**Hand-over note: visit to a media-arts studio**

The studio builds its own exhibits and wants a cable-driven drawing installation for a gallery. A light pen hangs on cords between winches and draws figures in the air, while screens show the recorded trace. They need one, and one a year is the most we should plan for.

**Drawing**
- Space at least 250 mm across and 550 mm high, lying between 0.8 and 1.8 m above the floor.
- Pen speed 120 mm/s, with up to 0.3 kg of extra payload.
- The pen must not swing or tip when it stops. It must stay up if the power fails.

**Room**
- Floor area 4 m square, clear height 2.7 m, indoors and dry.
- Nothing may be fixed to floor, walls or ceiling.
- At most 120 kg in all.

**Visitors**
- They watch from all four sides. Each side needs a screen of at least 15 inches, centred 1.5 to 1.9 m up.
- The machinery is part of the show and must stay in view.
- Each side needs a stop button, 0.9 to 1.4 m up, that stops every winch and takes a 150 N palm.
- Any enclosure at floor level must bear a foot, 250 N.

**Supply and duty**
- One 230 V socket on each side, with the gallery's IEC C13 leads.
- Drives, screens and computers may take 240 W in all.
- Eight hours a day for six weeks. The studio's own people will service it.

The budget is moderate: sound work, but no luxury.

Our maker is a general exhibit workshop with welding, tube bending, vacuum forming, a router, saws, lathe and mill, laser cutting, printers and a spray booth. It has outside suppliers for castings, rubber, plating, circuit boards, springs and standard drive parts.

---

## What the pen asks of its cords

The carrier weighs about 1 N and its payload 3 N, so lifting is easy. Holding it still is the harder task, because a cord can only pull.

**1. Twelve cords, pulling up, sideways and down.** A moving gantry would hold the pen, but its bridge would cross the view. Four cords from above are simpler. However, only the weight would keep them taut, 1 N without payload, and the carrier could tip. I use three cords from each side:
- one through an eye under the crown;
- one through an eye on a tower post, 1,620 mm up;
- one through an eye on a rail, which pulls down.

The controller keeps the carrier in a cylinder 300 mm across, from 950 to 1,600 mm up. I estimate 2 to 14.3 N per cord there.

**2. A spring on every cord.** At 0.5 N/mm, a 1 mm winding error changes the pull by only 0.5 N. The cord is 0.6 mm braided polyethylene. It breaks at 400 N, 17 times the rated 23 N. Its tail runs on through the spring and comes taut at 17 N.

## A tower that stands by itself

**3. Planed pine, 50 mm square.** Four posts stand 550 mm from the axis, joined by two rings of rails and two diagonal beams. Welded steel would be stiffer, but it needs jigs and paint for a single unit. The four crown cords at rated pull draw the lower beam down with about 105 N. Over 1,050 mm, without its knee braces, it sags 105 × 1,050³ / (48 × 9,000 × 520,833) = 0.5 mm. A 38 mm bar would sag three times as much.

**4. The beams cross one on top of the other.** A halving joint would leave 25 mm of depth, with a quarter of the bending strength. Stacking them needs two post lengths, 2,300 and 2,350 mm, and brings the top to 2,400 mm.

## Winches at hand height, pulleys overhead

**5. Four equal stations around the tower.** Motors on the crown would save cord, but each repair would need steps. They sit instead on a 1,318 mm post. A 1,095 mm timber portal carries a clear ladder, with the pulleys at its top.

**6. The ladder is tied to the crown.** Its three cords pull it inward with about 19 N. Standing alone, its two 5 × 50 mm sides would bend by some 20 mm. Clear links to the crown ties stop that.

**7. A 10 mm ladder top.** Three pulleys at 46 N each give 5,130 N mm at the screw holes: 5,130 / 773 = 6.6 MPa, with 2.5 mm of sag. Sheet of 5 mm would sag eight times as much.

**8. Direct drive, all twelve winches alike.**
- *Need:* 14.3 N at the carrier becomes about 19 N at the drum, with friction of 0.1 over a 155° bend at the rail eye. On an 11.5 mm radius that is 0.22 N m.
- *Motor:* a NEMA 17 stepper of 0.42 N m holding torque, rated here at 0.27 N m, or 23 N.
- *Reducer:* none. A 40 mm drum would give only 13.5 N, too little. The 23 mm drum does without gears and their backlash.
- *Bearings:* the motor's own pair. The cord pulls no more than 19 mm from the motor's face.
- *Drum:* the longest range is 3,750°, or 10.4 turns. With three dead turns at 0.8 mm pitch it needs 10.7 mm of the 14 mm drum, in one layer. A close guard stops turns from crossing.

**9. A guide pulley for each drum.** The shafts slope up at 55° toward the ladder, and a drum takes cord only square to its shaft. A V-groove bearing 243 mm away turns the cord upward and keeps it within 2° of its groove.

**10. Position and homing.** A magnetic encoder sits behind each motor. A ring magnet on the cord closes a reed sensor at the wound-in end. The sensor gives the turn and the encoder the angle within it.

## Clear parts, and who makes what

**11. Processes for one unit.** Nothing is tooled.
- *Pine:* sawn against a stop and drilled. Bevels are routed.
- *Acrylic, 3 to 10 mm:* laser-cut, so the braces and cases stay transparent. Slots for 5 mm sheet are 5.6 mm wide to take thick sheet, and gap-filling adhesive takes up the rest. Screw holes in the ladder top, guide shelf and screen surround are drilled.
- *Brass angles, 3 mm:* laser-cut, bent and tapped.
- *Prints:* ABS beside the motors, which run 40 K above the room; flame-retardant ABS for the mains boxes; PETG elsewhere. Axle holes in the pulley and guide blocks are drilled to size.
- *Turned:* aluminium drums and acetal sheaves, each with its working surfaces cut in one chucking.
- *Bought:* motors, encoders, bearings, springs, polished eyes, screens, computers, cameras, supplies and stop buttons.

## Power, leads and stopping

**12. Low voltage above the floor.** Each station's floor box holds a C14 inlet and a 12 V, 8.5 A supply. A clear case on the motor post holds the winch board, with the stop button on top. The board's drivers take their current setting from the controller, which holds each motor rail to 30 W. Each button has two contacts in two separate loops, and either loop cuts every motor rail. Leads are clipped along the floor beam and up the posts. The bus between stations runs under the lower rails.

**13. A screen stand at each station.** It carries a 17.3-inch panel, centred at 1,703 mm. The computer box below it holds a camera that looks at the tower and records the pen's light.

## Order of assembly

1. Stand the posts and screw on both rings of rails.
2. Add the lower beam with its knee braces, the upper beam with its own, then the ties and eyes.
3. Screw each portal's foot to its floor beam and link them to the lower rail. Add the motor post, the uprights, the floor box and the crosspiece.
4. Fit the struts. Cement each ladder on the bench, set it on its portal and tie it to the crown.
5. Add guides, winch heads, cases, screen stands and computers.
6. Wire with the power off.
7. Hang the carrier, thread the cords, home each winch and try every stop.

Motors, pulleys, boards and screens unscrew for service. The ladder's spine is cemented to the portal and the struts, so changing a ladder means breaking those joints.

## Check against the brief

| Target | Verdict |
|---|---|
| Drawing space 250 × 550 mm, 0.8 to 1.8 m up | To be tested: 300 × 650 mm, from about 927 to 1,577 mm at the light, rests on the estimated cord pulls |
| 120 mm/s | To be tested: the cords run at 150 mm/s, which leaves 30 for changing spring stretch |
| 0.3 kg payload | To be tested: 0.22 N m needed, 0.27 available; eye friction is assumed |
| No swing or tipping | Not with a dead stop: at mid-height the springs hold the carrier sideways with about 0.8 N/mm, so 0.4 kg at 120 mm/s would swing 120 × √(0.4 / 800) = 2.7 mm. How gently the controller must slow the pen before each stop has to be worked out, then tested, tipping included |
| Stays up without power | Missed: the weight alone asks 12 mN m of each crown motor, close to its detent torque. The four crown winches, and only they, need a friction drag of 24 mN m, twice that weight; it would take about a tenth of their motors' 0.27 N m. How a pad can press that steadily for six weeks, without overloading the motor's bearings, has to be worked out and tried |
| 4 m square, 2.7 m high | Met: 3.49 m over the screen edges, 2.40 m high |
| Nothing fixed to the building | Met: the stations are linked to the tower |
| 120 kg | To be weighed: estimated at 100 kg |
| Screen on each side | Met: 17.3 inches at 1,703 mm; each faces along its side, so visitors read it from one end |
| Machinery in view | Met |
| Stop on each side | Height met, about 1.18 m; the 150 N palm is to be tested, with about 17 MPa in the case top |
| 250 N foot | To be tested: over 110 mm it bends the lid with 250 × 110 / 4 = 6,875 N mm. Two ribs sharing it, each 8 mm wide and 12 mm deep, see 6,875 / (2 × 8 × 12² / 6) = 18 MPa without the lid's skin. Ribs 4 mm wide would see 36, past the 30 or so at which printed ABS breaks |
| 230 V, C13 leads | Met |
| 240 W | Met by a limit: the controller holds each motor rail to 30 W by giving lightly loaded winches less current. With supplies of a typical 88% efficiency that makes 4 × (30 + 17) / 0.88 = 214 W; at the full 42 W it would be 268 W. Whether the pen keeps its speed must be measured |
| Six weeks' duty | To be tested: up to 6 × 7 × 8 = 336 hours of cord wear at the eyes. The fatigue life of the spring loops has to be worked out first |
| Moderate budget | Not costed |

Three weak spots remain. The cords slide at the tower's eyes, so those are polished steel, with a ceramic ring at the crown. The spring loops see 16 × 15 × 10 / π = 764 MPa in bending at 15 N, and about a tenth more with their curvature and the direct pull. The ladder tops sag with the load, which shifts the drawing slightly.

Open point, not yet in the model that follows:
- Crown drags: they hold up its release.

design.py (build123d, millimetres) builds the pieces and their assembly, and ends with product, the parts list, where each made piece names the folder of its shop programs. Its other words: bodies: what moves as one, the first standing still; joins: how the copies of a body hold; joints: a tree, each at 0 in the pose drawn; couples: gears, screws, belts and cables; cables: drawn only; order: each copy with the way it comes from, and how far; show: about six seconds of the product at work; slack: loose by nature, but captive; carries: the load of its use; yearly: how many are made in a year; spec: the ratings, loads, sizes and flows of such a product; turn: leaves its place by turning; drives: what moves each axis; tools: tool points with their payload. Part 1 of 3:

FILE: design.py
"""A timber tower, four stations and twelve winches that fly a light pen on cords."""
import math
from collections import defaultdict

from build123d import *


# A station is laid out in (r, s, z): r outward from the tower's axis, s along the tower's side, z up.

# ---------------------------------------------------------------- stock
T = 50                      # planed pine, square
HALF = T / 2
SHEET, THIN, DEEP, THICK = 5, 3, 8, 10      # cast acrylic, sorted to within a tenth of its thickness
SLOT_PLAY = 0.4             # along a tab's cut edges
SHEET_SLOT, THICK_SLOT = 5.6, 11.2          # across the sheet: they take the thickest, and the acrylic adhesive fills the rest
ROOT2 = math.sqrt(2)

# ---------------------------------------------------------------- tower
TOWER_H = 2400
POST_R = 550                # axis to a post's centre, along the diagonal
LOW_POST, HIGH_POST = TOWER_H - 2 * T, TOWER_H - T
RAIL_R = 400                # centre lines
LOWER_RAIL_Z, UPPER_RAIL_Z = 75, 405
TIE_R = 263
KNEE_LEAN, KNEE_RISE = 26.5, 435
POST_EYE_Z = 1620
EYE_R, EYE_WIRE, EYE_STAND, EYE_THREAD = 18, 4.2, 33, 25

# ---------------------------------------------------------------- portal and motor post
PORTAL_R, PORTAL_S, PORTAL_H = 775, 125, 1095
PORTAL_IN, PORTAL_OUT = PORTAL_R - HALF, PORTAL_R + HALF
PORTAL_GAP = 2 * PORTAL_S - T
CROSS_Z = 1015
MOTOR_POST_R, MOTOR_POST_H = 1295, 1318
MOTOR_POST_IN, MOTOR_POST_OUT = MOTOR_POST_R - HALF, MOTOR_POST_R + HALF
HEAD_SLOPE, HEAD_Z = 55, 1288       # the bevel, and its lower edge

# ---------------------------------------------------------------- screen stand
BASE_OUT, BASE_IN = 1670, 1240
BASE_LEFT, BASE_RIGHT = -180, 440
SHORT_STUB, LONG_STUB = 200, 210
SCREEN_POST_S, SCREEN_POST_H = 365, 1860
BACK_R = BASE_OUT - HALF
BACK_BRACE_LEAN, BACK_BRACE_RISE = 26, 553
SIDE_BRACE_LEAN, SIDE_BRACE_RISE = 25, 525

# ---------------------------------------------------------------- ladder
LADDER_S = 120              # inner faces of the sides
LADDER_TOP = 2130
RUNG_Z, RUNG_W, RUNG_TAB = (1588, 1992), 40, 20
STAR_Z, STAR_RISE, STAR_ARM, STAR_TAB, STAR_OFF = 1792, 120, 9, 12, 12.5
SPINE_Z, SPINE_H, STILE_W = 1445, 50, 30
STILE_TENON, STILE_SOCKET = (12.5, 20), (14, 22)        # width and length; bore and depth in the crosspiece
ARCH_R, ARCH_LOW, ARCH_TOP = 115, 1108, 1205
APRON_Z, APRON_TAB = 1043, (40, 28)
LINK_FOOT, LINK_TOP, LINK_KNEE = (2298, 30), 2358, (640, 2160)
LINK_LOW, LINK_NECK, LINK_SCREW_Z = 2040, (330, 2318), 2085
CROWN_BRACKET_Z = 2318

# ---------------------------------------------------------------- struts, strips and gussets
UPPER_STRUT = (2158, 2222)          # r + z along its two edges
STRUT_HEAD, STRUT_FOOT = 1485, 866
ARM_Z, ARM_PAD = (1199, 1245), 1182
LOWER_STRUT = (590, 530)            # r - z along its two edges
LOWER_STRUT_TOP, LOWER_STRUT_END = 765, (160, 230)
LOW_STRIP_Z, LOW_STRIP_H = 189, 42
FLOOR_LINK_TOP, FLOOR_LINK_END = 120, 72
GUSSET_IN, GUSSET_TOP, GUSSET_LIFT = 1205, 105, 3
STAND_GUSSET_IN = 1400
CORNER_PLATE = 100

# ---------------------------------------------------------------- brass angle brackets
ANGLE_T, ANGLE_W, ANGLE_LEG, ANGLE_TALL, ANGLE_END, ANGLE_BEND = 3, 12, 20, 48, 8, 3
ANGLE_HOLE = ANGLE_LEG - ANGLE_END
ARCH_BRACKET_S = 110

# ---------------------------------------------------------------- head and winch (x off the head plate, z along the shaft)
PITCH = 60                  # winches, and the pulleys above them
HEAD_W, HEAD_L = 190, 87
BAR_L, BAR_W, BAR_T, BAR_AT = 224, 16, 12, 54
AXIS_OFF, FACE_AT = 34, 76
BRACKET_W, BRACKET_L, BRACKET_T, BRACKET_TIP, BRACKET_RIB = 56, 68, 4, 28, 3
BRACKET_BACK = SHEET - AXIS_OFF
BRACKET_WAIST = (-6, -10)
BRACKET_SCREW, BRACKET_SLOT = 15, (4.5, 14)
MOTOR_W, MOTOR_L, MOTOR_HOLES, MOTOR_PILOT, SHAFT_D, SHAFT_L, SHAFT_FLAT = 42.3, 40, 31, 22, 5, 24, 2    # NEMA 17
MOTOR_CAPS = (8, 9)                                       # front and rear
DRUM_D, DRUM_L, GROOVE_PITCH = 23, 14, 0.8                # one layer: 3 dead turns and 11 that work, the cord's centre on DRUM_D
HUB_D, BOBBIN_L, BOBBIN_Z, SET_SCREW_Z = 14, 20, 5, 17
KNOT_D, KNOT_DEEP, KNOT_R, KNOT_HOLE, KNOT_Z = 2.5, 4, 8.7, 1, 12.5       # the knot's pocket, and the hole from it to the first turn
CORD_Z = 11                 # where the cord leaves a half-wound drum
GUARD_BORE, GUARD_WALL, GUARD_EAR = 24.4, 2, 2            # too close for one turn to cross another
GUARD_WINDOW, GUARD_WINDOW_ANGLE = 7, 243                 # the cord's way out
HEAD_NOTCH = (8, 8)         # lets the cord past the head plate
SPACER_H, ENCODER_W, PCB = 8, 42, 1.6
SHAFT_TAIL, MAGNET = 0.5, (6, 4)
TIED = [(i * MOTOR_HOLES / 2, i * MOTOR_HOLES / 2) for i in (-1, 1)]      # corners whose tie screws hold the encoder; the other two hold the guard
GUARDED = [(-x, y) for x, y in TIED]

# ---------------------------------------------------------------- guide pulley (z along the cord that rises from it)
GUIDE_LEAD, GUIDE_TILT = 243, 20            # so far from its drum, the cord winds on within 2 degrees of its groove
GUIDE_D, GUIDE_ROOT, GUIDE_BOSS = 12, 10, 0.4             # V-groove bearing 3 x 12 x 4
GUIDE_X, GUIDE_W, GUIDE_FOOT, GUIDE_TOP, GUIDE_SCREWS = (-15, 10), 12, 19, 9, (-10, 5)
SENSOR, SENSOR_X, SENSOR_TOP = (2.7, 10), -12, 17         # reed sensor beside the cord
BEAD, BEAD_BORE, BEAD_CLEAR = (6, 2), 2, 4                # ring magnet on the cord; wound home, it stands so far off the block
SHELF_W, SHELF_L = 30, 140

# ---------------------------------------------------------------- pulley
BLOCK_DROP, BLOCK_FLANGE, BLOCK_T, BLOCK_HOLES = 26, (20, 46), 3, 34
BLOCK_BELLY, BLOCK_NECK, BLOCK_GAP, BLOCK_BRIDGE = 15, 8, 8, 8
SHEAVE_D, SHEAVE_ROOT, SHEAVE_W, SHEAVE_GROOVE, SHEAVE_LIP = 26, 21, 7.4, 5.6, 8.6
POST_TURN, POST_TILT = 24, 9        # the post cord's sheave lies in the plane of both legs of its cord
KEEPER_GAP, KEEPER_FROM, KEEPER_TIP = 0.4, -1, 11.5     # a web over the rim, closer than the cord is thick
BEARING_D, BEARING_W, BEARING_BORE, INNER_RING, PRESS = 10, 4, 3, 5.2, 0.08       # bearing 623
AXLE_HOLE, AXLE_SPACER = 3.2, (5, (BLOCK_GAP - BEARING_W) / 2)

# ---------------------------------------------------------------- clear case and winch board
CASE_S, CASE_Z, CASE_W, CASE_H, CASE_TAIL = -36, 965, 72, 203, 15
BOARD_W, BOARD_L = 62, 186
BOARD_HOLES = [(x, y) for x in (-26, 26) for y in (-88, 88)] + [(-16, 0)]
LOW_STANDOFF, HIGH_STANDOFF, STUD = 10, 40, 6
HEAD_RELIEF = (8, 3)                                      # in the post, behind the standoffs' screws
CASE_DEEP = LOW_STANDOFF + PCB + HIGH_STANDOFF
FINGER, FINGER_PITCH = 20, 60
VENT_L, VENT_W, VENT_PITCH = 60, 3, 8
BUTTON_D, BUTTON_AT, LEAD_SLOT, LEAD_SLOT_AT = 16, 31, (44, 9), 20
TOP_SLOT, TOP_SLOT_AT = (15, 7), (18, 16)                                 # one for the motors' leads, one for the sensors'
POWER_PLUG, BUS_PLUG, BUS_PITCH, STOP_PLUG, USB_PLUG = (-16, -86), (0, -81), 10, (-25, -14), (16, -52)     # sockets, from the board's centre
MOTOR_PLUG, DRIVER_PITCH, ENCODER_PLUG, HOME_PLUG, SENSOR_PITCH = (22, 32), 26, (-24, 40), (-16, 40), 20
CLIP_Z, CLIP_H, CLIP_T, CLIP_BACK, CLIP_LEG, CLIP_SCREW = (957, 1146), 10, 6, 8, 35, 23

# ---------------------------------------------------------------- screen (x along r, y up, from the panel's centre)
SCREEN_R, SCREEN_Z = 1534, 1703
SCREEN_S = SCREEN_POST_S - HALF
PANEL = (398, 233, 6)       # 17.3 inch panel, at its thickest
PAD_L, PAD_W = 370, 5       # foam between panel and bezel, squeezed by a third
PICTURE, PICTURE_CORNER = (378, 219), 12
RIM, EAR_R, LEAD_GAP = 6, 6, 48
EAR_X, EAR_Y = PANEL[0] / 2 + 5, PANEL[1] / 2 + 5
EARS = [(i * x, j * y) for x, y in ((29, EAR_Y), (155, EAR_Y), (EAR_X, 95)) for i in (-1, 1) for j in (-1, 1)]
HANGER_Y, HANGER_R = EAR_Y + 9, 9       # the plate's top screw, clear of the panel
SHELF_Y, STEP_Y, STEP_X, TAIL_Y, TAIL_WEB = -198, -172, -177, -333, 28
VIDEO, VIDEO_AT, VIDEO_HOLES = (150, 61), (121, -166), [(-60, 21), (-60, -9), (57, 21), (62, -10)]
BACKLIGHT, BACKLIGHT_AT, BACKLIGHT_HOLE = (114, 15), (-81, -143), (46, 1)
KEYS, KEYS_AT, KEYS_HOLE = (64, 9), (-82, -174), (-22, 0)
MODULE_FOOT = 2
LEAD_W, LEAD_Y = 10, -158

# ---------------------------------------------------------------- computer box
PC_R, PC_Z, PC_W, PC_H, PC_DEEP, PC_BASE, PC_WALL = 1597, 1277, 74, 100, 36, 3, 2
PC_EARS, PC_STRAP = (43, 57), 28
PI, PI_HOLES, PI_SHIFT, PI_BOSS, PI_X = (56, 85), (49, 58), 10, 4, 5  # Raspberry Pi
HDMI_Y, HDMI_NOTCH = 16.5, (15, 13)                                   # the cover clears a straight micro-HDMI plug
CAMERA, CAMERA_LENS, CAMERA_HOLES, CAMERA_RISE = (25, 24, 1), (8.5, 5), 21, 2.5       # Pi camera, which looks at the tower
CAMERA_AT, CAMERA_PILLAR, CAMERA_WINDOW = (-28.8, -11.5, 20.5), (4.5, 5), 8
PC_SCREWS = [(-31.5, -44.5), (-31.5, 44.5)]

# ---------------------------------------------------------------- floor box (x outward from its inner end)
BOX_R, BOX_S, BOX_L, BOX_W, BOX_H = 755, -17.5, 215, 115, 55
BOX_WALL, BOX_FLOOR, BOX_STEP = 2.5, 3, (18, 30)
BOX_ROOM = BOX_L - BOX_STEP[0]
LID_SCREWS = [(x, y) for x in (6, BOX_ROOM - 6) for y in (-51.5, 51.5)]
SUPPLY, SUPPLY_X, SUPPLY_SCREWS = (129, 97, 30), 50, [(32, -15.5), (110, -15.5)]      # screws may enter 3
POLE_Y, POLE_PITCH = -34, 9.5                                                 # its seven terminals, as on an LRS-100-12
POLES = ("live", "neutral", "earth", "minus", "minus", "plus", "plus")
INLET, INLET_Y, INLET_Z, INLET_HOLES = (27, 31), -15, 36.8, 36                # IEC 60320 C14
OUTLET_D, OUTLET_Y, OUTLET_Z = 12, 17.5, 41
LID_RIB, LID_RIB_X, LID_RIB_PITCH, LID_RIBS = (8, 12), 34, 20, 8              # the lid bears a foot
CHEEK_HOLE, CHEEK_HOLE_Z = 3.5, (38, 48)

# ---------------------------------------------------------------- lead clips
WIRE_D = 3                  # power wires of 1.5 mm2, USB and bus
LEAD_CLIP_W, LEAD_CLIP_T, LEAD_WAY, LEAD_CLIP_TOE, LEAD_CLIP_SCREW = 10, 6, 16, 4, 13
BEAM_CLIP_R = 1060
RISER_S, RISER_CLIP_Z = -9, (220, 530, 840)                 # on the motor post's outer face
STAND_RISER_S, STAND_CLIP_Z = SCREEN_POST_S - LEAD_CLIP_SCREW, (660, 1080)      # on the screen post's inner face

# ---------------------------------------------------------------- pen carrier
CARRIER_Z, CARRIER_D, CARRIER_HOLE, STEER_R = 1450, 72, 4, 30
ROLES = ("post", "crown", "rail")                               # the eye that each of a station's three cords runs through
HOOK_ANGLES = (-45, 22.5, 0)                                    # and its hole in the carrier
PEN_BOARD, PEN_BOARD_HOLES = (60, 28), [(0, -9.5), (0, 9.5)]
LED_D, LED_L, LED_PITCH, LED_HOLE = 5, 8.6, 2.54, 0.9
PEN_BOARD_Z = CARRIER_Z - SHEET / 2 - LOW_STANDOFF
PEN_TIP_Z = PEN_BOARD_Z - PCB - LED_L
SPRING_D, SPRING_WIRE, SPRING_FREE, SPRING_L = 11, 1, 41, 45    # free, and as stretched
SPRING_RATE, SPRING_START = 0.5, 1.5                            # N/mm, and the N that open its coils
RING_R, RING_WIRE, CERAMIC_R, CERAMIC_WIRE = 8, 1.6, 6.5, 3
ROCK_Z = LOW_POST - EYE_STAND - EYE_R                           # the crown eye's wire, on which the ring rocks
RING_Z = ROCK_Z + (EYE_WIRE + RING_WIRE) / 2 + 0.1 - RING_R
CERAMIC_Z = RING_Z - RING_R + (RING_WIRE + CERAMIC_WIRE) / 2 + 0.1 - CERAMIC_R
CORD_D, CORD_PULL = 0.6, 23                                     # braided polyethylene that breaks at 400 N; rated pull
CORD_LEAST, CORD_REST = 2, SPRING_START + SPRING_RATE * (SPRING_L - SPRING_FREE)      # the controller keeps each cord over the first, and near the second
CARRIER_N = 1                                                   # its weight, with the springs
REACH_D, REACH_Z = 300, (950, 1600)                             # the upright cylinder in which the controller keeps the carrier
WINCH_RANGE = {"post": [-1000, 2200], "crown": [-800, 2600], "rail": [-2750, 1000]}       # what that takes; wound in to the first, a cord is home
CORD_PER_DEGREE = math.pi * DRUM_D / 360

# Screws: designation, diameter, length, clearance hole, pilot, countersink
SCREWS = {
    "Frame screw": ("WOOD 5x90", 5, 90, 5.5, 3.2, 10.4),
    "Mitre screw": ("WOOD 4x40", 4, 40, 4.5, 2.8, 8.4),
    "Plate screw": ("TAPPING 3.5x19", 3.5, 19, 4, 2.6, 0),
    "Head screw": ("TAPPING 3.5x32", 3.5, 32, 4, 2.4, 0),
    "Box screw": ("TAPPING 2.9x13", 2.9, 13, 3.6, 2.5, 0),
    "Computer screw": ("TAPPING 2.2x6.5", 2.2, 6.5, 2.7, 1.9, 0),
    "Supply screw": ("ISO7380 M3x6", 3, 6, 3.6, 0, 0),
    "Pen screw": ("ISO7380 M3x6", 3, 6, 3.6, 0, 0),
    "Short screw": ("ISO7380 M3x8", 3, 8, 3.6, 0, 0),
    "Bracket screw": ("ISO7380 M3x10", 3, 10, 3.6, 0, 0),
    "Long screw": ("ISO7380 M3x12", 3, 12, 3.6, 0, 0),
    "Ladder screw": ("ISO7380 M3x16", 3, 16, 3.6, 0, 0),
    "Bezel screw": ("ISO7380 M3x20", 3, 20, 3.6, 0, 0),
    "Pulley screw": ("ISO7380 M3x20", 3, 20, 3.6, 0, 0),
    "Tie screw": ("ISO4762 M3x45", 3, 45, 3.2, 0, 0),
}
NUTS = {"Nut": ("ISO4032 M3", 2.4), "Lock nut": ("ISO10511 M3", 4)}
SCREW_PAIR, MITRE_PAIR, MITRE_GRIP = 10, 12, 14     # off a bar's centre line; wood under a mitre screw's head
BRACE_SCREWS = (100, 40)                            # from a brace's tip, and from its toe
BRACE_NOSE = 3                                      # off a brace's tip, which would splinter
PILOT_OVER = 2                                      # past a screw's tip
PRINT_PILOT = 3                                     # for a plate screw in a print

OUT, SIDE, UP = Vector(1, 0, 0), Vector(0, 1, 0), Vector(0, 0, 1)
ON = (Align.CENTER, Align.CENTER, Align.MIN)
UNDER = (Align.CENTER, Align.CENTER, Align.MAX)


def sin(degrees):
    return math.sin(math.radians(degrees))


def cos(degrees):
    return math.cos(math.radians(degrees))


def tan(degrees):
    return math.tan(math.radians(degrees))


def corners(w, h):
    return [(i * w / 2, j * h / 2) for i in (-1, 1) for j in (-1, 1)]


# ================================================================ layout: where each copy goes, in the order of assembly
PLACES = defaultdict(list)      # piece: the places of its copies
WHERE = {}                      # copy: its place
HOLES = defaultdict(dict)       # piece: its screw holes, in its own coordinates
JOINS, ORDER = [], []


def placed(origin, x, z):
    return Plane(origin=origin, x_dir=x, z_dir=z).location


def radial(r, s, z, side=-1, thick=SHEET):
    """An upright sheet that points at the tower and lies on that side of s."""
    return placed((r, s + thick * (side > 0), z), OUT, -SIDE)


def across(r, s, z):
    """An upright sheet that faces the tower, with its inner face at r."""
    return placed((r, s, z), SIDE, OUT)


def point_in(place, point):
    return (place * Pos(point)).position


def way_in(place, way):
    return point_in(place, way) - place.position


def listed(vector):
    return [round(v, 4) for v in vector]


def piece_of(copy):
    return copy.rpartition("-")[0]


class Bench:
    """Puts copies and screws in one frame, and notes the steps and the holes that they need."""

    def __init__(self, frame, steps=ORDER):
        self.frame, self.steps = frame, steps

    def at(self, place):
        return Bench(self.frame * place, self.steps)

    def aside(self, place=Location()):
        return Bench(self.frame * place, [])

    def copy(self, piece, place=Location()):
        PLACES[piece].append(self.frame * place)
        name = f"{piece}-{len(PLACES[piece])}"
        WHERE[name] = PLACES[piece][-1]
        return name

    def step(self, copies, way, travel):
        self.steps.append({"put": list(copies), "from": listed(way_in(self.frame, way)), "travel": travel})

    def put(self, piece, place=Location(), way=UP, travel=60):
        name = self.copy(piece, place)
        self.step([name], way, travel)
        return name

    def put_group(self, name, group, way, travel):
        self.steps.append({"group": name, "steps": group.steps})
        self.step(["@" + name], way, travel)

    def hole(self, copy, at, way, d, depth, **more):
        own = WHERE[copy].inverse() * self.frame
        at, way = listed(point_in(own, at)), listed(way_in(own, way))
        if "through" in more and "countersink" not in more and way[2] < -0.99:
            at, way = [at[0], at[1], round(at[2] - depth, 4)], [0, 0, 1]
        key = tuple(round(v, 1) + 0 for v in at + way)
        HOLES[piece_of(copy)][key] = {"at": at, "along": way, "d": d, "depth": depth, **more}

    def screw(self, kind, heads, way, through, into, pilot=None, nut=None):
        """through: (copy, thickness) for each piece under the head; None for one that has its opening."""
        _, d, length, clear, usual_pilot, sink = SCREWS[kind]
        names, nuts = [], []
        for head in map(Vector, heads):
            grip = 0
            for copy, thickness in through:
                if copy:
                    self.hole(copy, head + way * grip, way, clear, thickness, through=True, **({"countersink": sink} if sink else {}))
                grip += thickness
            if into:
                self.hole(into, head + way * grip, way, pilot or usual_pilot, length - grip + PILOT_OVER)
            if nut:
                nuts.append(self.copy(nut, Plane(origin=head + way * grip, z_dir=way).location))
            names.append(self.copy(kind, Plane(origin=head, z_dir=-way).location))
        self.step(names, -way, length + 2)
        if nut:
            self.step(nuts, way, length)

    def butt(self, face, way, bar, end, lean=1):
        """Two screws on a diagonal, through one bar into the end of another."""
        a, b = (v for v in (OUT, SIDE, UP) if abs(v.dot(way)) < 0.5)
        self.screw("Frame screw", [Vector(face) + (a + b * lean) * i * SCREW_PAIR for i in (-1, 1)], way, [(bar, T)], end)

    def pan(self, heads, way, sheet, timber, thick=SHEET):
        self.screw("Plate screw", heads, way, [(sheet, thick)], timber)

    def eye(self, at, way, plane, timber):
        self.hole(timber, Vector(at), -way, 2.6, EYE_THREAD + PILOT_OVER)
        return self.put("Screw eye", placed(at, plane, way), way, EYE_THREAD + 5)

    def clip(self, at, toward_screw, up, timber):
        self.put("Lead clip", placed(at, toward_screw, up), up, 15)
        self.pan([Vector(at) + toward_screw * LEAD_CLIP_SCREW + up * LEAD_CLIP_T], -up, None, timber, LEAD_CLIP_T)

    def angle(self, piece, corner, foot, up):
        return self.put(piece, placed(corner, foot, up), (foot + up).normalized(), 15)

    def angle_to_wood(self, corner, foot, up, timber):
        self.screw("Plate screw", [Vector(corner) + foot * ANGLE_HOLE + up * ANGLE_T], -up, [(None, ANGLE_T)], timber)

    def angle_to_sheet(self, corner, leg, away, sheets, height=ANGLE_HOLE, thick=SHEET):
        grip = thick * len(sheets)
        self.screw("Bracket screw" if grip == SHEET else "Ladder screw", [Vector(corner) + leg * height - away * grip], away, [(s, thick) for s in sheets], None)


def join(how, copy, *others):
    JOINS.extend([copy, other, how] for other in others)


def brace_length(lean, rise):
    """Along a brace's centre line, from its foot to the face of the post."""
    return rise / cos(lean) - HALF * tan(lean) - HALF / tan(lean)


def brace_place(post_face, toward, up, lean, rise):
    """post_face: where the post's face meets the plane that the brace stands on."""
    foot = Vector(post_face) - toward * brace_length(lean, rise) * sin(lean)
    return placed(foot, toward * cos(lean) - up * sin(lean), toward * sin(lean) + up * cos(lean))


def brace_screws(bench, brace, post_face, toward, up, lean, rise, post, bar=None):
    post_face = Vector(post_face)
    bench.screw("Frame screw", [post_face + toward * T + up * (rise - BRACE_SCREWS[0])], -toward, [(post, T)], brace)
    if bar:
        bench.screw("Frame screw", [post_face - toward * (rise * tan(lean) - BRACE_SCREWS[1]) - up * T], up, [(bar, T)], brace)


def mitre_half(centre):
    """Half the centre line of a bar that is mitred between two diagonal timbers."""
    return centre - HALF * ROOT2


STATIONS = [Rot(0, 0, 90 * k - 90) for k in range(4)]       # front, right, rear, left
CORNERS = [Rot(0, 0, 90 * k - 135) for k in range(4)]       # corner k lies on the -s side of station k


def lay_tower():
    sides, diagonals = [Bench(f) for f in STATIONS], [Bench(f) for f in CORNERS]
    tops = [HIGH_POST, LOW_POST] * 2
    posts = [b.put("High post" if top == HIGH_POST else "Low post", Pos(POST_R, 0, 0)) for b, top in zip(diagonals, tops)]

    def mitred(k, piece, centre, z, heights, ends):
        bar = sides[k].put(piece, placed((centre, 0, z), OUT, SIDE), OUT, 80)
        for i, end in zip((-1, 1), ends):
            s = i * (mitre_half(centre) + HALF - MITRE_GRIP)
            sides[k].screw("Mitre screw", [(centre + HALF, s, z + h) for h in heights], -OUT, [(bar, MITRE_GRIP)], end)
        return bar

    rails = [[mitred(k, piece, RAIL_R, z, (-MITRE_PAIR, MITRE_PAIR), (posts[k], posts[(k + 1) % 4])) for k in range(4)]
             for piece, z in (("Lower rail", LOWER_RAIL_Z), ("Upper rail", UPPER_RAIL_Z))]
    beams, knees = {}, {}
    for first, beam, knee in ((1, "Lower beam", "Low knee brace"), (0, "Upper beam", "High knee brace")):
        top = tops[first]
        beams[first] = beams[first + 2] = diagonals[first].put(beam, placed((0, 0, top + HALF), UP, OUT))
        for k in (first, first + 2):
            diagonals[k].butt((POST_R, 0, top + T), -UP, beams[k], posts[k])
            root = ((POST_R - HALF, 0, top), OUT, -UP, KNEE_LEAN, KNEE_RISE)
            knees[k] = diagonals[k].put(knee, brace_place(*root), SIDE, 70)
            brace_screws(diagonals[k], knees[k], *root, posts[k], beams[k])
    diagonals[0].butt((0, 0, TOWER_H), -UP, beams[0], beams[1])
    seats = [knees[0], beams[1], knees[2], beams[3]]
    ties = [mitred(k, "Crown tie", TIE_R, LOW_POST + HALF, (0,), (seats[k], seats[(k + 1) % 4])) for k in range(4)]
    diagonals[0].eye((0, 0, LOW_POST), -UP, OUT, beams[1])
    for k in range(4):
        diagonals[k].eye((POST_R - HALF, 0, POST_EYE_Z), -OUT, SIDE, posts[k])
        sides[k].eye((RAIL_R, 0, UPPER_RAIL_Z + HALF), UP, OUT, rails[1][k])
    return rails[0], ties


def lay_floor(b, rail):
    """Portal foot and floor beam, linked to the tower's lower rail."""
    foot = b.put("Portal foot", placed((PORTAL_R, 0, HALF), OUT, SIDE))
    beam = b.put("Floor beam", placed((PORTAL_OUT, 0, HALF), SIDE, OUT))
    b.butt((PORTAL_IN, 0, HALF), OUT, foot, beam)
    links = {}
    for i in (-1, 1):
        links[i] = b.put("Floor link", radial(RAIL_R, i * PORTAL_GAP / 2, 0, -i), UP, 130)
        corner = (RAIL_R, i * PORTAL_GAP / 2, LOWER_RAIL_Z + HALF)
        b.angle("Foot bracket", corner, SIDE * i, UP)
        b.angle_to_wood(corner, SIDE * i, UP, rail)
        b.angle_to_sheet(corner, UP, SIDE * i, [links[i]])
    join("glue", b.put("Rail strip", Pos(RAIL_R + HALF, 0, LOWER_RAIL_Z + HALF), UP, 40), *links.values())
    return foot, beam, links


def lay_portal(b, k, foot, beam, links):
    """Portal, floor box and motor post, with the clear parts that brace them."""
    post = b.put("Motor post", Pos(MOTOR_POST_R, 0, 0))
    b.butt((MOTOR_POST_OUT, 0, HALF), -OUT, post, beam)
    uprights = {}
    for i, piece in ((-1, "Left upright"), (1, "Right upright")):
        uprights[i] = b.put(piece, Pos(PORTAL_R, i * PORTAL_S, 0))
        b.butt((PORTAL_R, i * (PORTAL_S + HALF), HALF), -SIDE * i, uprights[i], foot)
        b.pan([(PORTAL_R, i * (PORTAL_GAP / 2 - SHEET), (T + FLOOR_LINK_END) / 2)], SIDE * i, links[i], uprights[i])
    lay_floor_box(b, k, foot, beam)
    cross = b.put("Portal crosspiece", placed((PORTAL_R, 0, CROSS_Z), OUT, SIDE), OUT)
    strip = b.put("Low strip", across(PORTAL_OUT, 0, LOW_STRIP_Z), OUT, 20)
    apron = b.put("Apron", across(PORTAL_OUT, 0, APRON_Z), OUT, 20)
    for i, upright in uprights.items():
        side, face = SIDE * i, i * (HALF + SHEET)
        b.butt((PORTAL_R, i * (PORTAL_S + HALF), CROSS_Z), -side, upright, cross)
        b.pan([(PORTAL_OUT + SHEET, i * PORTAL_S, LOW_STRIP_Z)], -OUT, strip, upright)
        b.pan([(PORTAL_OUT + SHEET, i * PORTAL_S, APRON_Z + HALF)], -OUT, apron, upright)
        gusset = b.put("Foot gusset", radial(MOTOR_POST_OUT, i * HALF, 0, i), side, 20)
        b.pan([(GUSSET_IN + 15, face, HALF)], -side, gusset, beam)
        b.pan([(MOTOR_POST_R, face, GUSSET_TOP - HALF)], -side, gusset, post)
        lower = b.put("Lower strut", radial(PORTAL_OUT, i * HALF, LOW_STRIP_Z, i), UP, 70)
        b.pan([(MOTOR_POST_R + j * SCREW_PAIR, face, LOWER_STRUT_TOP - HALF + j * SCREW_PAIR) for j in (-1, 1)], -side, lower, post)
        join("glue", lower, strip)
    return post, uprights, cross


def block_place(j):
    return Pos(PORTAL_R, j * PITCH, LADDER_TOP - BLOCK_DROP) * Rot(0, 0, POST_TURN * (j < 0))


def sheave_tilt(j):
    return Rot(-POST_TILT * (j < 0), 0, 0)


def lay_bearing(b, inner, outer):
    """The two rings of a bearing whose axis lies along y."""
    return [b.copy(piece, Rot(90, 0, 0) * Pos(0, 0, -BEARING_W / 2)) for piece in (inner, outer)]


def lay_pulley(b, name, j):
    g = b.aside()
    g.put("Post pulley block" if j < 0 else "Pulley block")
    fork = g.at(sheave_tilt(j))
    wheel = fork.aside()
    sheave = wheel.put("Sheave", Rot(90, 0, 0))
    inner, outer = lay_bearing(wheel, "Bearing inner ring", "Bearing outer ring")
    wheel.step([outer, inner], -SIDE, 10)
    for i in (-1, 1):
        wheel.put("Axle spacer", placed(SIDE * i * BEARING_W / 2, OUT, SIDE * i), SIDE * i, 10)
    fork.put_group(name + " wheel", wheel, -OUT, 35)
    width = BLOCK_GAP + 2 * BLOCK_T
    fork.screw("Pulley screw", [-SIDE * width / 2], SIDE, [(None, width)], None, nut="Lock nut")
    join("press", outer, sheave)
    b.put_group(name, g, -UP, 30)
    return [sheave, outer]


def lay_ladder(b, k, post, uprights, cross, tie):
    struts = []
    for i in (-1, 1):
        struts.append(strut := b.put("Upper strut", radial(PORTAL_R, i * HALF, SPINE_Z, i), SIDE * i, 20))
        face = i * (HALF + SHEET)
        b.pan([(MOTOR_POST_R, face, sum(ARM_Z) / 2 - 8), (MOTOR_POST_R, face, STRUT_FOOT + 30)], -SIDE * i, strut, post)
        corner = (PORTAL_IN, i * ARCH_BRACKET_S, PORTAL_H)
        b.angle("Foot bracket", corner, OUT, UP)
        b.angle_to_wood(corner, OUT, UP, uprights[i])
    g = b.aside()
    sides = {-1: g.put("Ladder side", radial(PORTAL_R, -LADDER_S, PORTAL_H, -1))}
    infill = [g.put("Rung", Pos(PORTAL_R, 0, z - SHEET / 2), SIDE, 20) for z in RUNG_Z]
    infill += [g.put("Star", across(PORTAL_R + i * STAR_OFF - SHEET / 2, 0, STAR_Z), SIDE, 20) for i in (-1, 1)]
    sides[1] = g.put("Ladder side", radial(PORTAL_R, LADDER_S, PORTAL_H, 1), SIDE, 20)
    top = g.put("Ladder top", Pos(PORTAL_R, 0, LADDER_TOP), UP, 20)
    links = {}
    for i, plate in sides.items():
        side = SIDE * i
        join("glue", plate, *infill)
        corner = (PORTAL_R, i * (LADDER_S + SHEET), PORTAL_H)
        g.angle("Tall bracket", corner, side, UP)
        g.angle_to_sheet(corner, UP, side, [plate], ANGLE_TALL - ANGLE_END)
        links[i] = g.put("Crown link", radial(PORTAL_IN, i * LADDER_S, LADDER_TOP, -i), -side, 20)
        join("glue", links[i], plate)
        corner = (PORTAL_R, i * (LADDER_S - SHEET), LADDER_TOP)
        g.angle("Corner bracket", corner, -side, -UP)
        g.angle_to_sheet(corner, -UP, -side, [plate, links[i]])
        g.angle_to_sheet(corner, -side, -UP, [top], thick=THICK)
        g.screw("Ladder screw", [(PORTAL_R, i * (LADDER_S + SHEET), LINK_SCREW_Z)], -side, [(plate, SHEET), (links[i], SHEET)], None, nut="Lock nut")
        corner = (TIE_R + HALF, i * LADDER_S, CROWN_BRACKET_Z)
        g.angle("Foot bracket", corner, side, OUT)
        g.angle_to_sheet(corner, OUT, side, [links[i]])
    join("glue", g.put("Crown strip", across(TIE_R + HALF, 0, LINK_TOP), -OUT, 20), *links.values())
    spine = g.put("Ladder spine", across(PORTAL_R - SHEET / 2, 0, SPINE_Z), -OUT, 40)
    for i, plate in sides.items():
        corner = (PORTAL_R + SHEET / 2, i * LADDER_S, SPINE_Z)
        g.angle("Corner bracket", corner, OUT, -SIDE * i)
        g.angle_to_sheet(corner, OUT, -SIDE * i, [plate])
        g.angle_to_sheet(corner, -SIDE * i, OUT, [spine])
    wheels = []
    for j in (-1, 0, 1):
        pulley = g.at(block_place(j))
        wheels.append(lay_pulley(pulley, f"pulley {3 * k + j + 2}", j))
        pulley.screw("Pulley screw", [(0, i * BLOCK_HOLES / 2, BLOCK_DROP - BLOCK_T) for i in (-1, 1)], UP, [(None, BLOCK_T), (top, THICK)], None, nut="Lock nut")
    b.hole(cross, Vector(PORTAL_R, 0, CROSS_Z + HALF), -UP, *STILE_SOCKET)
    b.put_group(f"ladder {k + 1}", g, UP, 450)
    join("glue", spine, cross, *struts)
    arch = b.put("Arch", across(PORTAL_IN - SHEET, 0, APRON_Z), -OUT, 20)
    join("glue", arch, *sides.values())
    b.pan([(PORTAL_IN - SHEET, 0, APRON_Z - APRON_TAB[1] / 2)], OUT, arch, cross)
    for i in (-1, 1):
        b.angle_to_wood((PORTAL_R, i * (LADDER_S + SHEET), PORTAL_H), SIDE * i, UP, uprights[i])
        b.angle_to_wood((TIE_R + HALF, i * LADDER_S, CROWN_BRACKET_Z), SIDE * i, OUT, tie)
        b.angle_to_sheet((PORTAL_IN, i * ARCH_BRACKET_S, PORTAL_H), UP, OUT, [arch])
    return wheels, struts


HEAD = Pos(MOTOR_POST_OUT, 0, HEAD_Z) * Rot(0, HEAD_SLOPE - 90, 0)      # z up the bevel, x off it


def winch_place(j):
    return HEAD * Pos(AXIS_OFF, j * PITCH, FACE_AT)


def guide_place(j):
    return Pos(point_in(winch_place(j), (-GUIDE_LEAD, -DRUM_D / 2, CORD_Z + (GUIDE_ROOT + CORD_D) / 2))) * Rot(0, -GUIDE_TILT, 0)


SHELF = guide_place(0) * Pos(sum(GUIDE_X) / 2, 0, -GUIDE_FOOT - THICK)


def lay_guides(b, k, struts):
    """A shelf through the arms of both struts, and on it a pulley square to each drum, which turns the cord up to the ladder."""
    shelf = b.put("Guide shelf", SHELF, -SIDE, SHELF_L)
    join("glue", shelf, *struts)
    wheels = []
    for j in (-1, 0, 1):
        guide = b.at(guide_place(j))
        g = guide.aside()
        block = g.put("Guide block")
        rings = lay_bearing(g, "Guide inner ring", "Guide outer ring")
        g.step(rings, UP, 30)
        g.screw("Pulley screw", [-SIDE * GUIDE_W / 2], SIDE, [(None, GUIDE_W)], None, nut="Lock nut")
        join("glue", g.put("Home sensor", Pos(SENSOR_X, 0, SENSOR_TOP - SENSOR[1]), UP, 15), block)
        guide.put_group(f"guide {3 * k + j + 2}", g, UP, 30)
        guide.screw("Plate screw", [(x, 0, -GUIDE_FOOT - THICK) for x in GUIDE_SCREWS], UP, [(shelf, THICK)], block, PRINT_PILOT)
        wheels.append(rings[1:])
    return wheels


def lay_head(b, k, post):
    h = b.at(HEAD)
    g = h.aside()
    plate = g.put("Head plate", across(0, 0, 0))
    bar = g.put("Head bar", placed((0, 0, BAR_AT), SIDE, -OUT), -OUT, 20)
    for j in (-1, 0, 1):
        g.put("Motor bracket", Pos(AXIS_OFF, j * PITCH, FACE_AT), OUT, 20)
        g.screw("Plate screw", [(SHEET + BRACKET_T, j * PITCH + i * BRACKET_SCREW, BAR_AT) for i in (-1, 1)], -OUT, [(None, BRACKET_T), (plate, SHEET)], bar, PRINT_PILOT)
    h.put_group(f"head {k + 1}", g, OUT, 40)
    h.screw("Head screw", [(SHEET + BRACKET_T, i * BRACKET_SCREW, 18) for i in (-1, 1)], -OUT, [(None, BRACKET_T), (plate, SHEET)], post)
    winches = []
    for j in (-1, 0, 1):
        w = b.at(winch_place(j))
        g = w.aside()
        motor, rotor = g.copy("Stepper motor"), g.copy("Stepper rotor")
        g.step([motor, rotor], UP, 60)
        magnet = g.put("Encoder magnet", Pos(0, 0, -MOTOR_L - SHAFT_TAIL) * Rot(180, 0, 0), -UP, 10)
        back = Pos(0, 0, -MOTOR_L) * Rot(180, 0, 0)
        g.put("Encoder spacer", back, -UP, 10)
        g.put("Encoder board", back * Pos(0, 0, SPACER_H), -UP, 10)
        g.screw("Tie screw", [(x, y, -MOTOR_L - SPACER_H - PCB) for x, y in TIED], UP, [], None)
        w.steps.append({"group": f"motor {3 * k + j + 2}", "steps": g.steps})
        w.steps.append({"put": [f"@motor {3 * k + j + 2}"], "path": [listed(way_in(w.frame, v)) for v in (-UP * (SHAFT_L + 2), OUT * 70)]})
        w.screw("Short screw", [(x, y, BRACKET_T) for x, y in TIED], -UP, [], None)
        bobbin = w.put("Bobbin", Pos(0, 0, BOBBIN_Z), UP, 25)
        grub = w.put("Bobbin set screw", placed((HUB_D / 2, 0, BOBBIN_Z + SET_SCREW_Z), UP, OUT), OUT, 15)
        w.put("Bobbin guard", Pos(0, 0, BRACKET_T), UP, 25)
        w.screw("Bracket screw", [(x, y, BRACKET_T + GUARD_EAR) for x, y in GUARDED], -UP, [], None)
        join("glue", magnet, rotor)
        winches.append((motor, [rotor, magnet, bobbin, grub]))
    return winches


CASE = across(MOTOR_POST_OUT, CASE_S, CASE_Z + CASE_H / 2)      # x along s, y up, z outward


def lay_case(b, k, post):
    g = b.aside(CASE)
    back = g.put("Case back")
    sides = [g.put("Case side", placed((i * (CASE_W - THIN) / 2 + THIN / 2, 0, SHEET), UP, -OUT), UP, 70) for i in (-1, 1)]
    join("glue", g.put("Case end", placed((0, -CASE_H / 2, SHEET), UP, SIDE), -SIDE, 20), *sides)
    join("glue", g.put("Case top", placed((0, CASE_H / 2 - SHEET, SHEET), UP, SIDE), SIDE, 20), back, *sides)
    join("glue", back, *sides)
    g.step([g.copy("Low standoff", Pos(x, y, SHEET)) for x, y in BOARD_HOLES], UP, 60)
    g.screw("Bracket screw", [(x, y, 0) for x, y in BOARD_HOLES], UP, [(back, SHEET)], None)
    for z in CLIP_Z:
        y = z - CASE_Z - CASE_H / 2
        clip = g.put("Case bracket", placed((-HALF - CASE_S, y, 0), -OUT, SIDE), -UP, 20)
        g.screw("Box screw", [(-HALF - CASE_S - CLIP_SCREW, y, SHEET)], -UP, [(back, SHEET)], clip)
    g.put("Winch board", Pos(0, 0, SHEET + LOW_STANDOFF), UP, 60)
    g.step([g.copy("High standoff", Pos(x, y, SHEET + LOW_STANDOFF + PCB)) for x, y in BOARD_HOLES], UP, 60)
    button = placed((0, CASE_H / 2, SHEET + BUTTON_AT), OUT, SIDE)
    g.put("Stop button", button, SIDE, 40)
    g.steps.append({"put": [g.copy("Stop button nut", button * Pos(0, 0, -SHEET - 3))],
                    "path": [listed(way_in(g.frame, v)) for v in (-SIDE * 30, UP * 40)]})
    lid = g.put("Case lid", Pos(0, 0, SHEET + CASE_DEEP), UP, 20)
    g.screw("Short screw", [(x, y, SHEET + CASE_DEEP + THIN) for x, y in BOARD_HOLES], -UP, [(lid, THIN)], None)
    for x, y in BOARD_HOLES:
        if abs(CASE_S + x) < HALF:
            b.hole(post, point_in(CASE, (x, y, 0)), -OUT, *HEAD_RELIEF)
    b.put_group(f"case {k + 1}", g, OUT, 60)
    b.screw("Plate screw", [(MOTOR_POST_OUT - CLIP_SCREW, -HALF - CLIP_T, z) for z in CLIP_Z], SIDE, [(None, CLIP_T)], post)


def lay_stand(b, k, motor_post):
    g = b.aside()
    left, right = BASE_LEFT + HALF, BASE_RIGHT - HALF
    back = g.put("Back bar", placed((BACK_R, BASE_LEFT, HALF), OUT, SIDE))
    short = g.put("Short side bar", placed((MOTOR_POST_OUT + T, left, HALF), SIDE, OUT))
    g.butt((BASE_OUT, left, HALF), -OUT, back, short)
    stub = g.put("Short stub", placed((MOTOR_POST_OUT + HALF, BASE_LEFT, HALF), OUT, SIDE))
    g.butt((MOTOR_POST_OUT, left, HALF), OUT, stub, short)
    long = g.put("Long side bar", placed((BASE_IN, right, HALF), SIDE, OUT))
    g.butt((BASE_OUT, right, HALF), -OUT, back, long)
    toe = g.put("Long stub", placed((BASE_IN + HALF, BASE_RIGHT - T - LONG_STUB, HALF), OUT, SIDE))
    g.butt((BASE_IN + HALF, BASE_RIGHT, HALF), -SIDE, long, toe)
    post = g.put("Screen post", Pos(BACK_R, SCREEN_POST_S, T))
    g.butt((BACK_R, SCREEN_POST_S, 0), UP, back, post)
    root = ((BACK_R, SCREEN_S, T), SIDE, UP, BACK_BRACE_LEAN, BACK_BRACE_RISE)
    brace_screws(g, g.put("Back brace", brace_place(*root), OUT, 70), *root, post, back)
    root = ((BASE_OUT - T, SCREEN_POST_S, 0), OUT, UP, SIDE_BRACE_LEAN, SIDE_BRACE_RISE)
    brace = g.put("Side brace", brace_place(*root), -SIDE, 70)
    brace_screws(g, brace, *root, post)
    toe_r = BASE_OUT - T - SIDE_BRACE_RISE * tan(SIDE_BRACE_LEAN) + BRACE_SCREWS[1]
    g.screw("Frame screw", [(toe_r, BASE_RIGHT, HALF)], -SIDE, [(long, T)], brace)
    face = SCREEN_POST_S + HALF
    gusset = g.put("Stand gusset", radial(BASE_OUT, face, T, 1), SIDE, 20)
    z = (T + GUSSET_TOP) / 2
    g.pan([(BACK_R, face + SHEET, z + HALF / 2)], -SIDE, gusset, post)
    g.pan([(toe_r + (z - HALF) * tan(SIDE_BRACE_LEAN), face + SHEET, z)], -SIDE, gusset, brace)
    plate = g.put("Side plate", Pos(MOTOR_POST_OUT, BASE_LEFT, T), UP, 20)
    s = BASE_LEFT + CORNER_PLATE - HALF
    g.pan([(BACK_R, s, T + THIN)], -UP, plate, back, THIN)
    g.pan([(MOTOR_POST_OUT + HALF, s, T + THIN)], -UP, plate, stub, THIN)
    plate = g.put("Corner plate", Pos(BASE_IN, BASE_RIGHT, T), UP, 20)
    g.pan([(BASE_IN + CORNER_PLATE - HALF, right, T + THIN)], -UP, plate, long, THIN)
    g.pan([(BASE_IN + HALF, BASE_RIGHT - CORNER_PLATE + HALF / 2, T + THIN)], -UP, plate, toe, THIN)
    b.put_group(f"stand {k + 1}", g, OUT, 500)
    b.screw("Frame screw", [(MOTOR_POST_OUT + T, -SCREW_PAIR, HALF + SCREW_PAIR), (MOTOR_POST_OUT + T, SCREW_PAIR / 2, HALF - SCREW_PAIR)], -OUT, [(stub, T)], motor_post)
    return post


SCREEN = radial(SCREEN_R, SCREEN_S, SCREEN_Z)       # z toward the viewer
COMPUTER = radial(PC_R, SCREEN_S, PC_Z)
FLOOR_BOX = Pos(BOX_R, BOX_S, T)
PI_SCREWS = [(x, y + PI_SHIFT) for x, y in corners(*PI_HOLES)]
LENS = placed(CAMERA_AT, -SIDE, -OUT)               # in the computer's box; z toward the tower, y off the box's base


def lay_screen(b, k, post):
    s = b.at(SCREEN)
    plate = s.put("Screen plate", Location(), UP, 20)
    s.screw("Head screw", [(BACK_R - SCREEN_R, y, SHEET) for y in (TAIL_Y + 20, SHELF_Y - 15, HANGER_Y)], -UP, [(plate, SHEET)], post)
    panel = s.put("Screen panel", Pos(0, 0, SHEET), UP, 20)
    join("glue", panel, *(s.put("Panel pad", Pos(0, i * (PANEL[1] - PAD_W) / 2, SHEET + PANEL[2]), UP, 20) for i in (-1, 1)))
    surround = s.put("Screen surround", Pos(0, 0, SHEET), UP, 20)
    join("glue", s.put("Panel lead", Pos(0, 0, SHEET), UP, 20), plate)
    bezel = s.put("Screen bezel", Pos(0, 0, SHEET + DEEP), UP, 20)
    s.screw("Bezel screw", [(x, y, SHEET + DEEP + THIN) for x, y in EARS], -UP, [(bezel, THIN), (surround, DEEP), (plate, SHEET)], None, nut="Nut")
    for piece, (x, y), holes in (("Video board", VIDEO_AT, VIDEO_HOLES), ("Backlight board", BACKLIGHT_AT, [BACKLIGHT_HOLE]), ("Key board", KEYS_AT, [KEYS_HOLE])):
        s.put(piece, Pos(x, y, SHEET), UP, 20)
        s.screw("Long screw", [(x + u, y + v, SHEET + MODULE_FOOT + PCB) for u, v in holes], -UP, [(None, MODULE_FOOT + PCB), (plate, SHEET)], None, nut="Nut")
    c = b.at(COMPUTER)
    g = c.aside()
    base = g.put("Computer base")
    g.put("Computer", Pos(PI_X, 0, PC_BASE + PI_BOSS), UP, 30)
    g.screw("Computer screw", [(PI_X + x, y, PC_BASE + PI_BOSS + PCB) for x, y in PI_SCREWS], -UP, [(None, PCB)], base)
    g.put("Camera", LENS, -OUT, 20)
    g.at(LENS).screw("Computer screw", [(i * CAMERA_HOLES / 2, 0, CAMERA[2]) for i in (-1, 1)], -UP, [(None, CAMERA[2])], base)
    cover = g.put("Computer cover", Pos(0, 0, PC_BASE), UP, 50)
    g.screw("Box screw", [(x, y, 0) for x, y in PC_SCREWS], UP, [(base, PC_BASE)], cover)
    c.put_group(f"computer {k + 1}", g, UP, 30)
    c.screw("Plate screw", [(PC_EARS[0], i * PC_EARS[1], PC_BASE) for i in (-1, 1)], -UP, [(None, PC_BASE)], post)


def lay_floor_box(b, k, foot, beam):
    f = b.at(FLOOR_BOX)
    g = f.aside()
    box = g.put("Floor box")
    g.put("Power supply", Pos(SUPPLY_X, 0, BOX_FLOOR), UP, 60)
    g.screw("Supply screw", [(SUPPLY_X + x, y, 0) for x, y in SUPPLY_SCREWS], UP, [(box, BOX_FLOOR)], None)
    g.put("Mains inlet", placed((0, INLET_Y, INLET_Z), SIDE, -OUT), -OUT, 40)
    g.screw("Box screw", [(-THIN, INLET_Y + i * INLET_HOLES / 2, INLET_Z) for i in (-1, 1)], OUT, [(None, THIN)], box)
    join("snap", g.put("Grommet", placed((BOX_ROOM, OUTLET_Y, OUTLET_Z), SIDE, OUT), OUT, 30), box)
    f.put_group(f"floor box {k + 1}", g, UP, 30)
    f.screw("Plate screw", [(PORTAL_R - BOX_R, 45, BOX_FLOOR)], -UP, [(box, BOX_FLOOR)], foot)
    f.screw("Plate screw", [(BOX_ROOM - 10, -BOX_S, BOX_FLOOR)], -UP, [(box, BOX_FLOOR)], beam)
    lid = f.put("Floor box lid", Pos(0, 0, BOX_H - BOX_WALL), UP, 20)
    f.screw("Box screw", [(x, y, BOX_H) for x, y in LID_SCREWS], -UP, [(lid, BOX_WALL)], box)


def lay_clips(b, beam, motor_post, screen_post):
    b.clip((BEAM_CLIP_R, 0, T), SIDE, UP, beam)
    for z in RISER_CLIP_Z:
        b.clip((MOTOR_POST_OUT, RISER_S, z), SIDE, OUT, motor_post)
    for z in STAND_CLIP_Z:
        b.clip((BASE_OUT - T, STAND_RISER_S, z), SIDE, -OUT, screen_post)


# The cords' ways, in a station. Each bears on the inside of its eye.
RAIL_BEND = Vector(RAIL_R, 0, UPPER_RAIL_Z + HALF + EYE_STAND + EYE_R - (EYE_WIRE + CORD_D) / 2)

POST_BEND = Vector(1, -1, 0).normalized() * (POST_R - HALF - EYE_STAND) + Vector(0, EYE_R - (EYE_WIRE + CORD_D) / 2, POST_EYE_Z)
CROWN_BEND = UP * (CERAMIC_Z - CERAMIC_R + (CERAMIC_WIRE + CORD_D) / 2)
BENDS = [POST_BEND, CROWN_BEND, RAIL_BEND]
HOOK_R = (STEER_R + CARRIER_HOLE / 2 + CARRIER_D / 2) / 2
HOOKS = [Vector(HOOK_R * cos(a), HOOK_R * sin(a), CARRIER_Z) for a in HOOK_ANGLES]
SPRING_WAYS = [(bend - hook).normalized() for bend, hook in zip(BENDS, HOOKS)]
SHEAVE_WRAPS = [(20, 50, 80, 110, 135), (20, 50, 80), (20, 50, 80, 110, 140, 167)]      # degrees from level, where the cord lies on each sheave


def sheave_path(j):
    radius = (SHEAVE_ROOT + CORD_D) / 2
    return [point_in(block_place(j) * sheave_tilt(j), (radius * cos(a), 0, radius * sin(a))) for a in SHEAVE_WRAPS[j + 1]]


def guide_path(j):
    radius = (GUIDE_ROOT + CORD_D) / 2
    return [point_in(guide_place(j), (radius * cos(a), 0, radius * sin(a))) for a in (-75, -110, -145, -180)]


def bead_place(j):
    """On the cord between guide and ladder, as far up as the winch can still wind in."""
    start = guide_path(j)[-1]
    way = (sheave_path(j)[0] - start).normalized()
    return Plane(origin=start + way * (GUIDE_TOP + BEAD_CLEAR - WINCH_RANGE[ROLES[j + 1]][0] * CORD_PER_DEGREE), z_dir=way).location


def lay_carrier():
    b, between_stations = Bench(Location()), Vector(-1, 0.6, 0).normalized()
    ceramic = b.put("Cord ring", CORNERS[0] * Pos(0, 0, CERAMIC_Z) * Rot(90, 0, 0), -UP, 30)
    ring = b.copy("Crown ring", CORNERS[0] * Pos(0, 0, RING_Z) * Rot(0, 90, 0))
    ORDER.append({"put": [ring], "in_place": "opened"})
    join("linked", ring, ceramic)
    g = b.aside(Rot(0, 0, 45))
    disc = g.put("Carrier disc", Rot(0, 0, -45) * Pos(0, 0, CARRIER_Z - SHEET / 2))
    first = {piece: len(places) for piece, places in PLACES.items()}
    g.step([g.copy("Low standoff", Pos(x, y, PEN_BOARD_Z)) for x, y in PEN_BOARD_HOLES], -UP, 20)
    g.screw("Bracket screw", [(x, y, CARRIER_Z + SHEET / 2) for x, y in PEN_BOARD_HOLES], -UP, [(disc, SHEET)], None)
    pen = g.aside(Pos(0, 0, PEN_BOARD_Z) * Rot(180, 0, 0))
    board = pen.put("Pen board")
    join("solder", pen.put("Pen LED", Pos(0, 0, PCB), UP, 10), board)
    g.put_group("pen", pen, -UP, 20)
    g.screw("Pen screw", [(x, y, PEN_BOARD_Z - PCB) for x, y in PEN_BOARD_HOLES], UP, [], None)
    b.put_group("carrier", g, between_stations, 100)
    springs = [b.copy("Cord spring", frame * placed(hook, UP.cross(way), way)) for frame in STATIONS for hook, way in zip(HOOKS, SPRING_WAYS)]
    ORDER.append({"put": springs, "in_place": "opened"})
    join("linked", disc, *springs)
    return [ring, ceramic], [disc, *(f"{piece}-{n + 1}" for piece, places in PLACES.items() for n in range(first.get(piece, 0), len(places)))]


WINCHES, SHEAVES, GUIDES = [], [], []
BENCHES = [Bench(frame) for frame in STATIONS]
RAILS, TIES = lay_tower()
FLOORS = [lay_floor(bench, rail) for bench, rail in zip(BENCHES, RAILS)]
for k, bench in enumerate(BENCHES):
    motor_post, uprights, cross = lay_portal(bench, k, *FLOORS[k])
    sheaves, struts = lay_ladder(bench, k, motor_post, uprights, cross, TIES[k])
    SHEAVES += sheaves
    GUIDES += lay_guides(bench, k, struts)
    WINCHES += lay_head(bench, k, motor_post)
    lay_case(bench, k, motor_post)
    screen_post = lay_stand(bench, k, motor_post)
    lay_screen(bench, k, screen_post)
    lay_clips(bench, FLOORS[k][1], motor_post, screen_post)
RING_BODY, CARRIER_BODY = lay_carrier()
BEADS = [bench.put("Home bead", bead_place(j), OUT, 20) for bench in BENCHES for j in (-1, 0, 1)]


# ================================================================ features that many pieces share
def screw_holes(piece):
    """Clearance holes, countersinks and pilots for the screws that the layout gives this piece."""
    for hole in HOLES[piece].values():
        d, over = hole["d"], hole["d"] * hole.get("through", 0)
        with Locations(Plane(origin=hole["at"], z_dir=hole["along"])):
            with Locations((0, 0, -d)):
                Cylinder(d / 2, d + hole["depth"] + over, align=ON, mode=Mode.SUBTRACT)
            if sink := hole.get("countersink"):
                Cone(sink / 2, d / 2, (sink - d) / 2, align=ON, mode=Mode.SUBTRACT)


# Sawn bars along z: from, to, and the mitre at each end.
def brace_cuts(lean, rise):
    return 0, brace_length(lean, rise), lean, lean - 90


def mitre_cuts(centre):
    return -mitre_half(centre), mitre_half(centre), -45, 45


BARS = {
    "Low post": (0, LOW_POST, 0, 0),
    "High post": (0, HIGH_POST, 0, 0),
    "Lower rail": mitre_cuts(RAIL_R),
    "Upper rail": mitre_cuts(RAIL_R),
    "Lower beam": (-POST_R - HALF, POST_R + HALF, 0, 0),
    "Upper beam": (-POST_R - HALF, POST_R + HALF, 0, 0),
    "Low knee brace": brace_cuts(KNEE_LEAN, KNEE_RISE),
    "High knee brace": brace_cuts(KNEE_LEAN, KNEE_RISE),
    "Crown tie": mitre_cuts(TIE_R),
    "Portal foot": (-PORTAL_GAP / 2, PORTAL_GAP / 2, 0, 0),
    "Portal crosspiece": (-PORTAL_GAP / 2, PORTAL_GAP / 2, 0, 0),
    "Left upright": (0, PORTAL_H, 0, 0),
    "Right upright": (0, PORTAL_H, 0, 0),
    "Floor beam": (0, MOTOR_POST_IN - PORTAL_OUT, 0, 0),
    "Motor post": (0, MOTOR_POST_H, 0, 0),
    "Back bar": (0, BASE_RIGHT - BASE_LEFT, 0, 0),
    "Short side bar": (0, BASE_OUT - MOTOR_POST_OUT - 2 * T, 0, 0),
    "Long side bar": (0, BASE_OUT - T - BASE_IN, 0, 0),
    "Short stub": (0, SHORT_STUB, 0, 0),
    "Long stub": (0, LONG_STUB, 0, 0),
    "Screen post": (0, SCREEN_POST_H - T, 0, 0),
    "Back brace": brace_cuts(BACK_BRACE_LEAN, BACK_BRACE_RISE),
    "Side brace": brace_cuts(SIDE_BRACE_LEAN, SIDE_BRACE_RISE),
}
HEAD_BEVEL = [(HALF, HEAD_Z), (HALF - (MOTOR_POST_H - HEAD_Z) / tan(HEAD_SLOPE), MOTOR_POST_H)]


def bar_outline(piece):
    z0, z1, start, end = BARS[piece]
    return [(-HALF, z0 - HALF * tan(start)), (HALF, z0 + HALF * tan(start)), (HALF, z1 + HALF * tan(end)), (-HALF, z1 - HALF * tan(end))]


def brace_outline(piece):
    """The bevel's feather edge is squared off."""
    toe, foot, heel, (x, z) = bar_outline(piece)
    return [toe, foot, heel, (x + BRACE_NOSE * tan(BARS[piece][2]), z - BRACE_NOSE), (x, z - BRACE_NOSE)]


def timber(piece, outline=None):
    with BuildPart() as part:
        with BuildSketch(Plane.XZ):
            Polygon(*(outline or bar_outline(piece)), align=None)
        extrude(amount=HALF, both=True)
        screw_holes(piece)
    return part.part


def cut_sheet(piece, sketch, thickness=SHEET):
    with BuildPart() as part:
        extrude(sketch.sketch, amount=thickness, dir=UP)
        screw_holes(piece)
    return part.part


def outline(origin, *points):
    """A sheet's edge, given in the station's sizes and drawn about the sheet's own origin."""
    points = [(a - origin[0], b - origin[1]) for a, b in points]
    area = sum(p[0] * q[1] - q[0] * p[1] for p, q in zip(points, points[1:] + points[:1]))
    Polygon(*(points if area > 0 else points[::-1]), align=None)


def notch(x, y0, y1):
    """Half of a halving joint."""
    with Locations((x, (y0 + y1) / 2)):
        Rectangle(SHEET_SLOT, abs(y1 - y0), mode=Mode.SUBTRACT)


# ================================================================ timber
def make_low_post():
    return timber("Low post")


def make_high_post():
    return timber("High post")


def make_lower_rail():
    return timber("Lower rail")


def make_upper_rail():
    return timber("Upper rail")


def make_lower_beam():
    return timber("Lower beam")


def make_upper_beam():
    return timber("Upper beam")


def make_low_knee_brace():
    return timber("Low knee brace", brace_outline("Low knee brace"))


def make_high_knee_brace():
    return timber("High knee brace", brace_outline("High knee brace"))


def make_crown_tie():
    return timber("Crown tie")


def make_portal_foot():
    return timber("Portal foot")


def make_portal_crosspiece():
    return timber("Portal crosspiece")


def make_left_upright():
    return timber("Left upright")


def make_right_upright():
    return timber("Right upright")


def make_floor_beam():
    return timber("Floor beam")


def make_back_bar():
    return timber("Back bar")


def make_short_side_bar():
    return timber("Short side bar")


def make_long_side_bar():
    return timber("Long side bar")


def make_short_stub():
    return timber("Short stub")


def make_long_stub():
    return timber("Long stub")


def make_screen_post():
    return timber("Screen post")


def make_back_brace():
    return timber("Back brace", brace_outline("Back brace"))


def make_side_brace():
    return timber("Side brace", brace_outline("Side brace"))


def make_motor_post():
    foot_in, foot_out, _, top_in = bar_outline("Motor post")
    return timber("Motor post", [foot_in, foot_out, *HEAD_BEVEL, top_in])
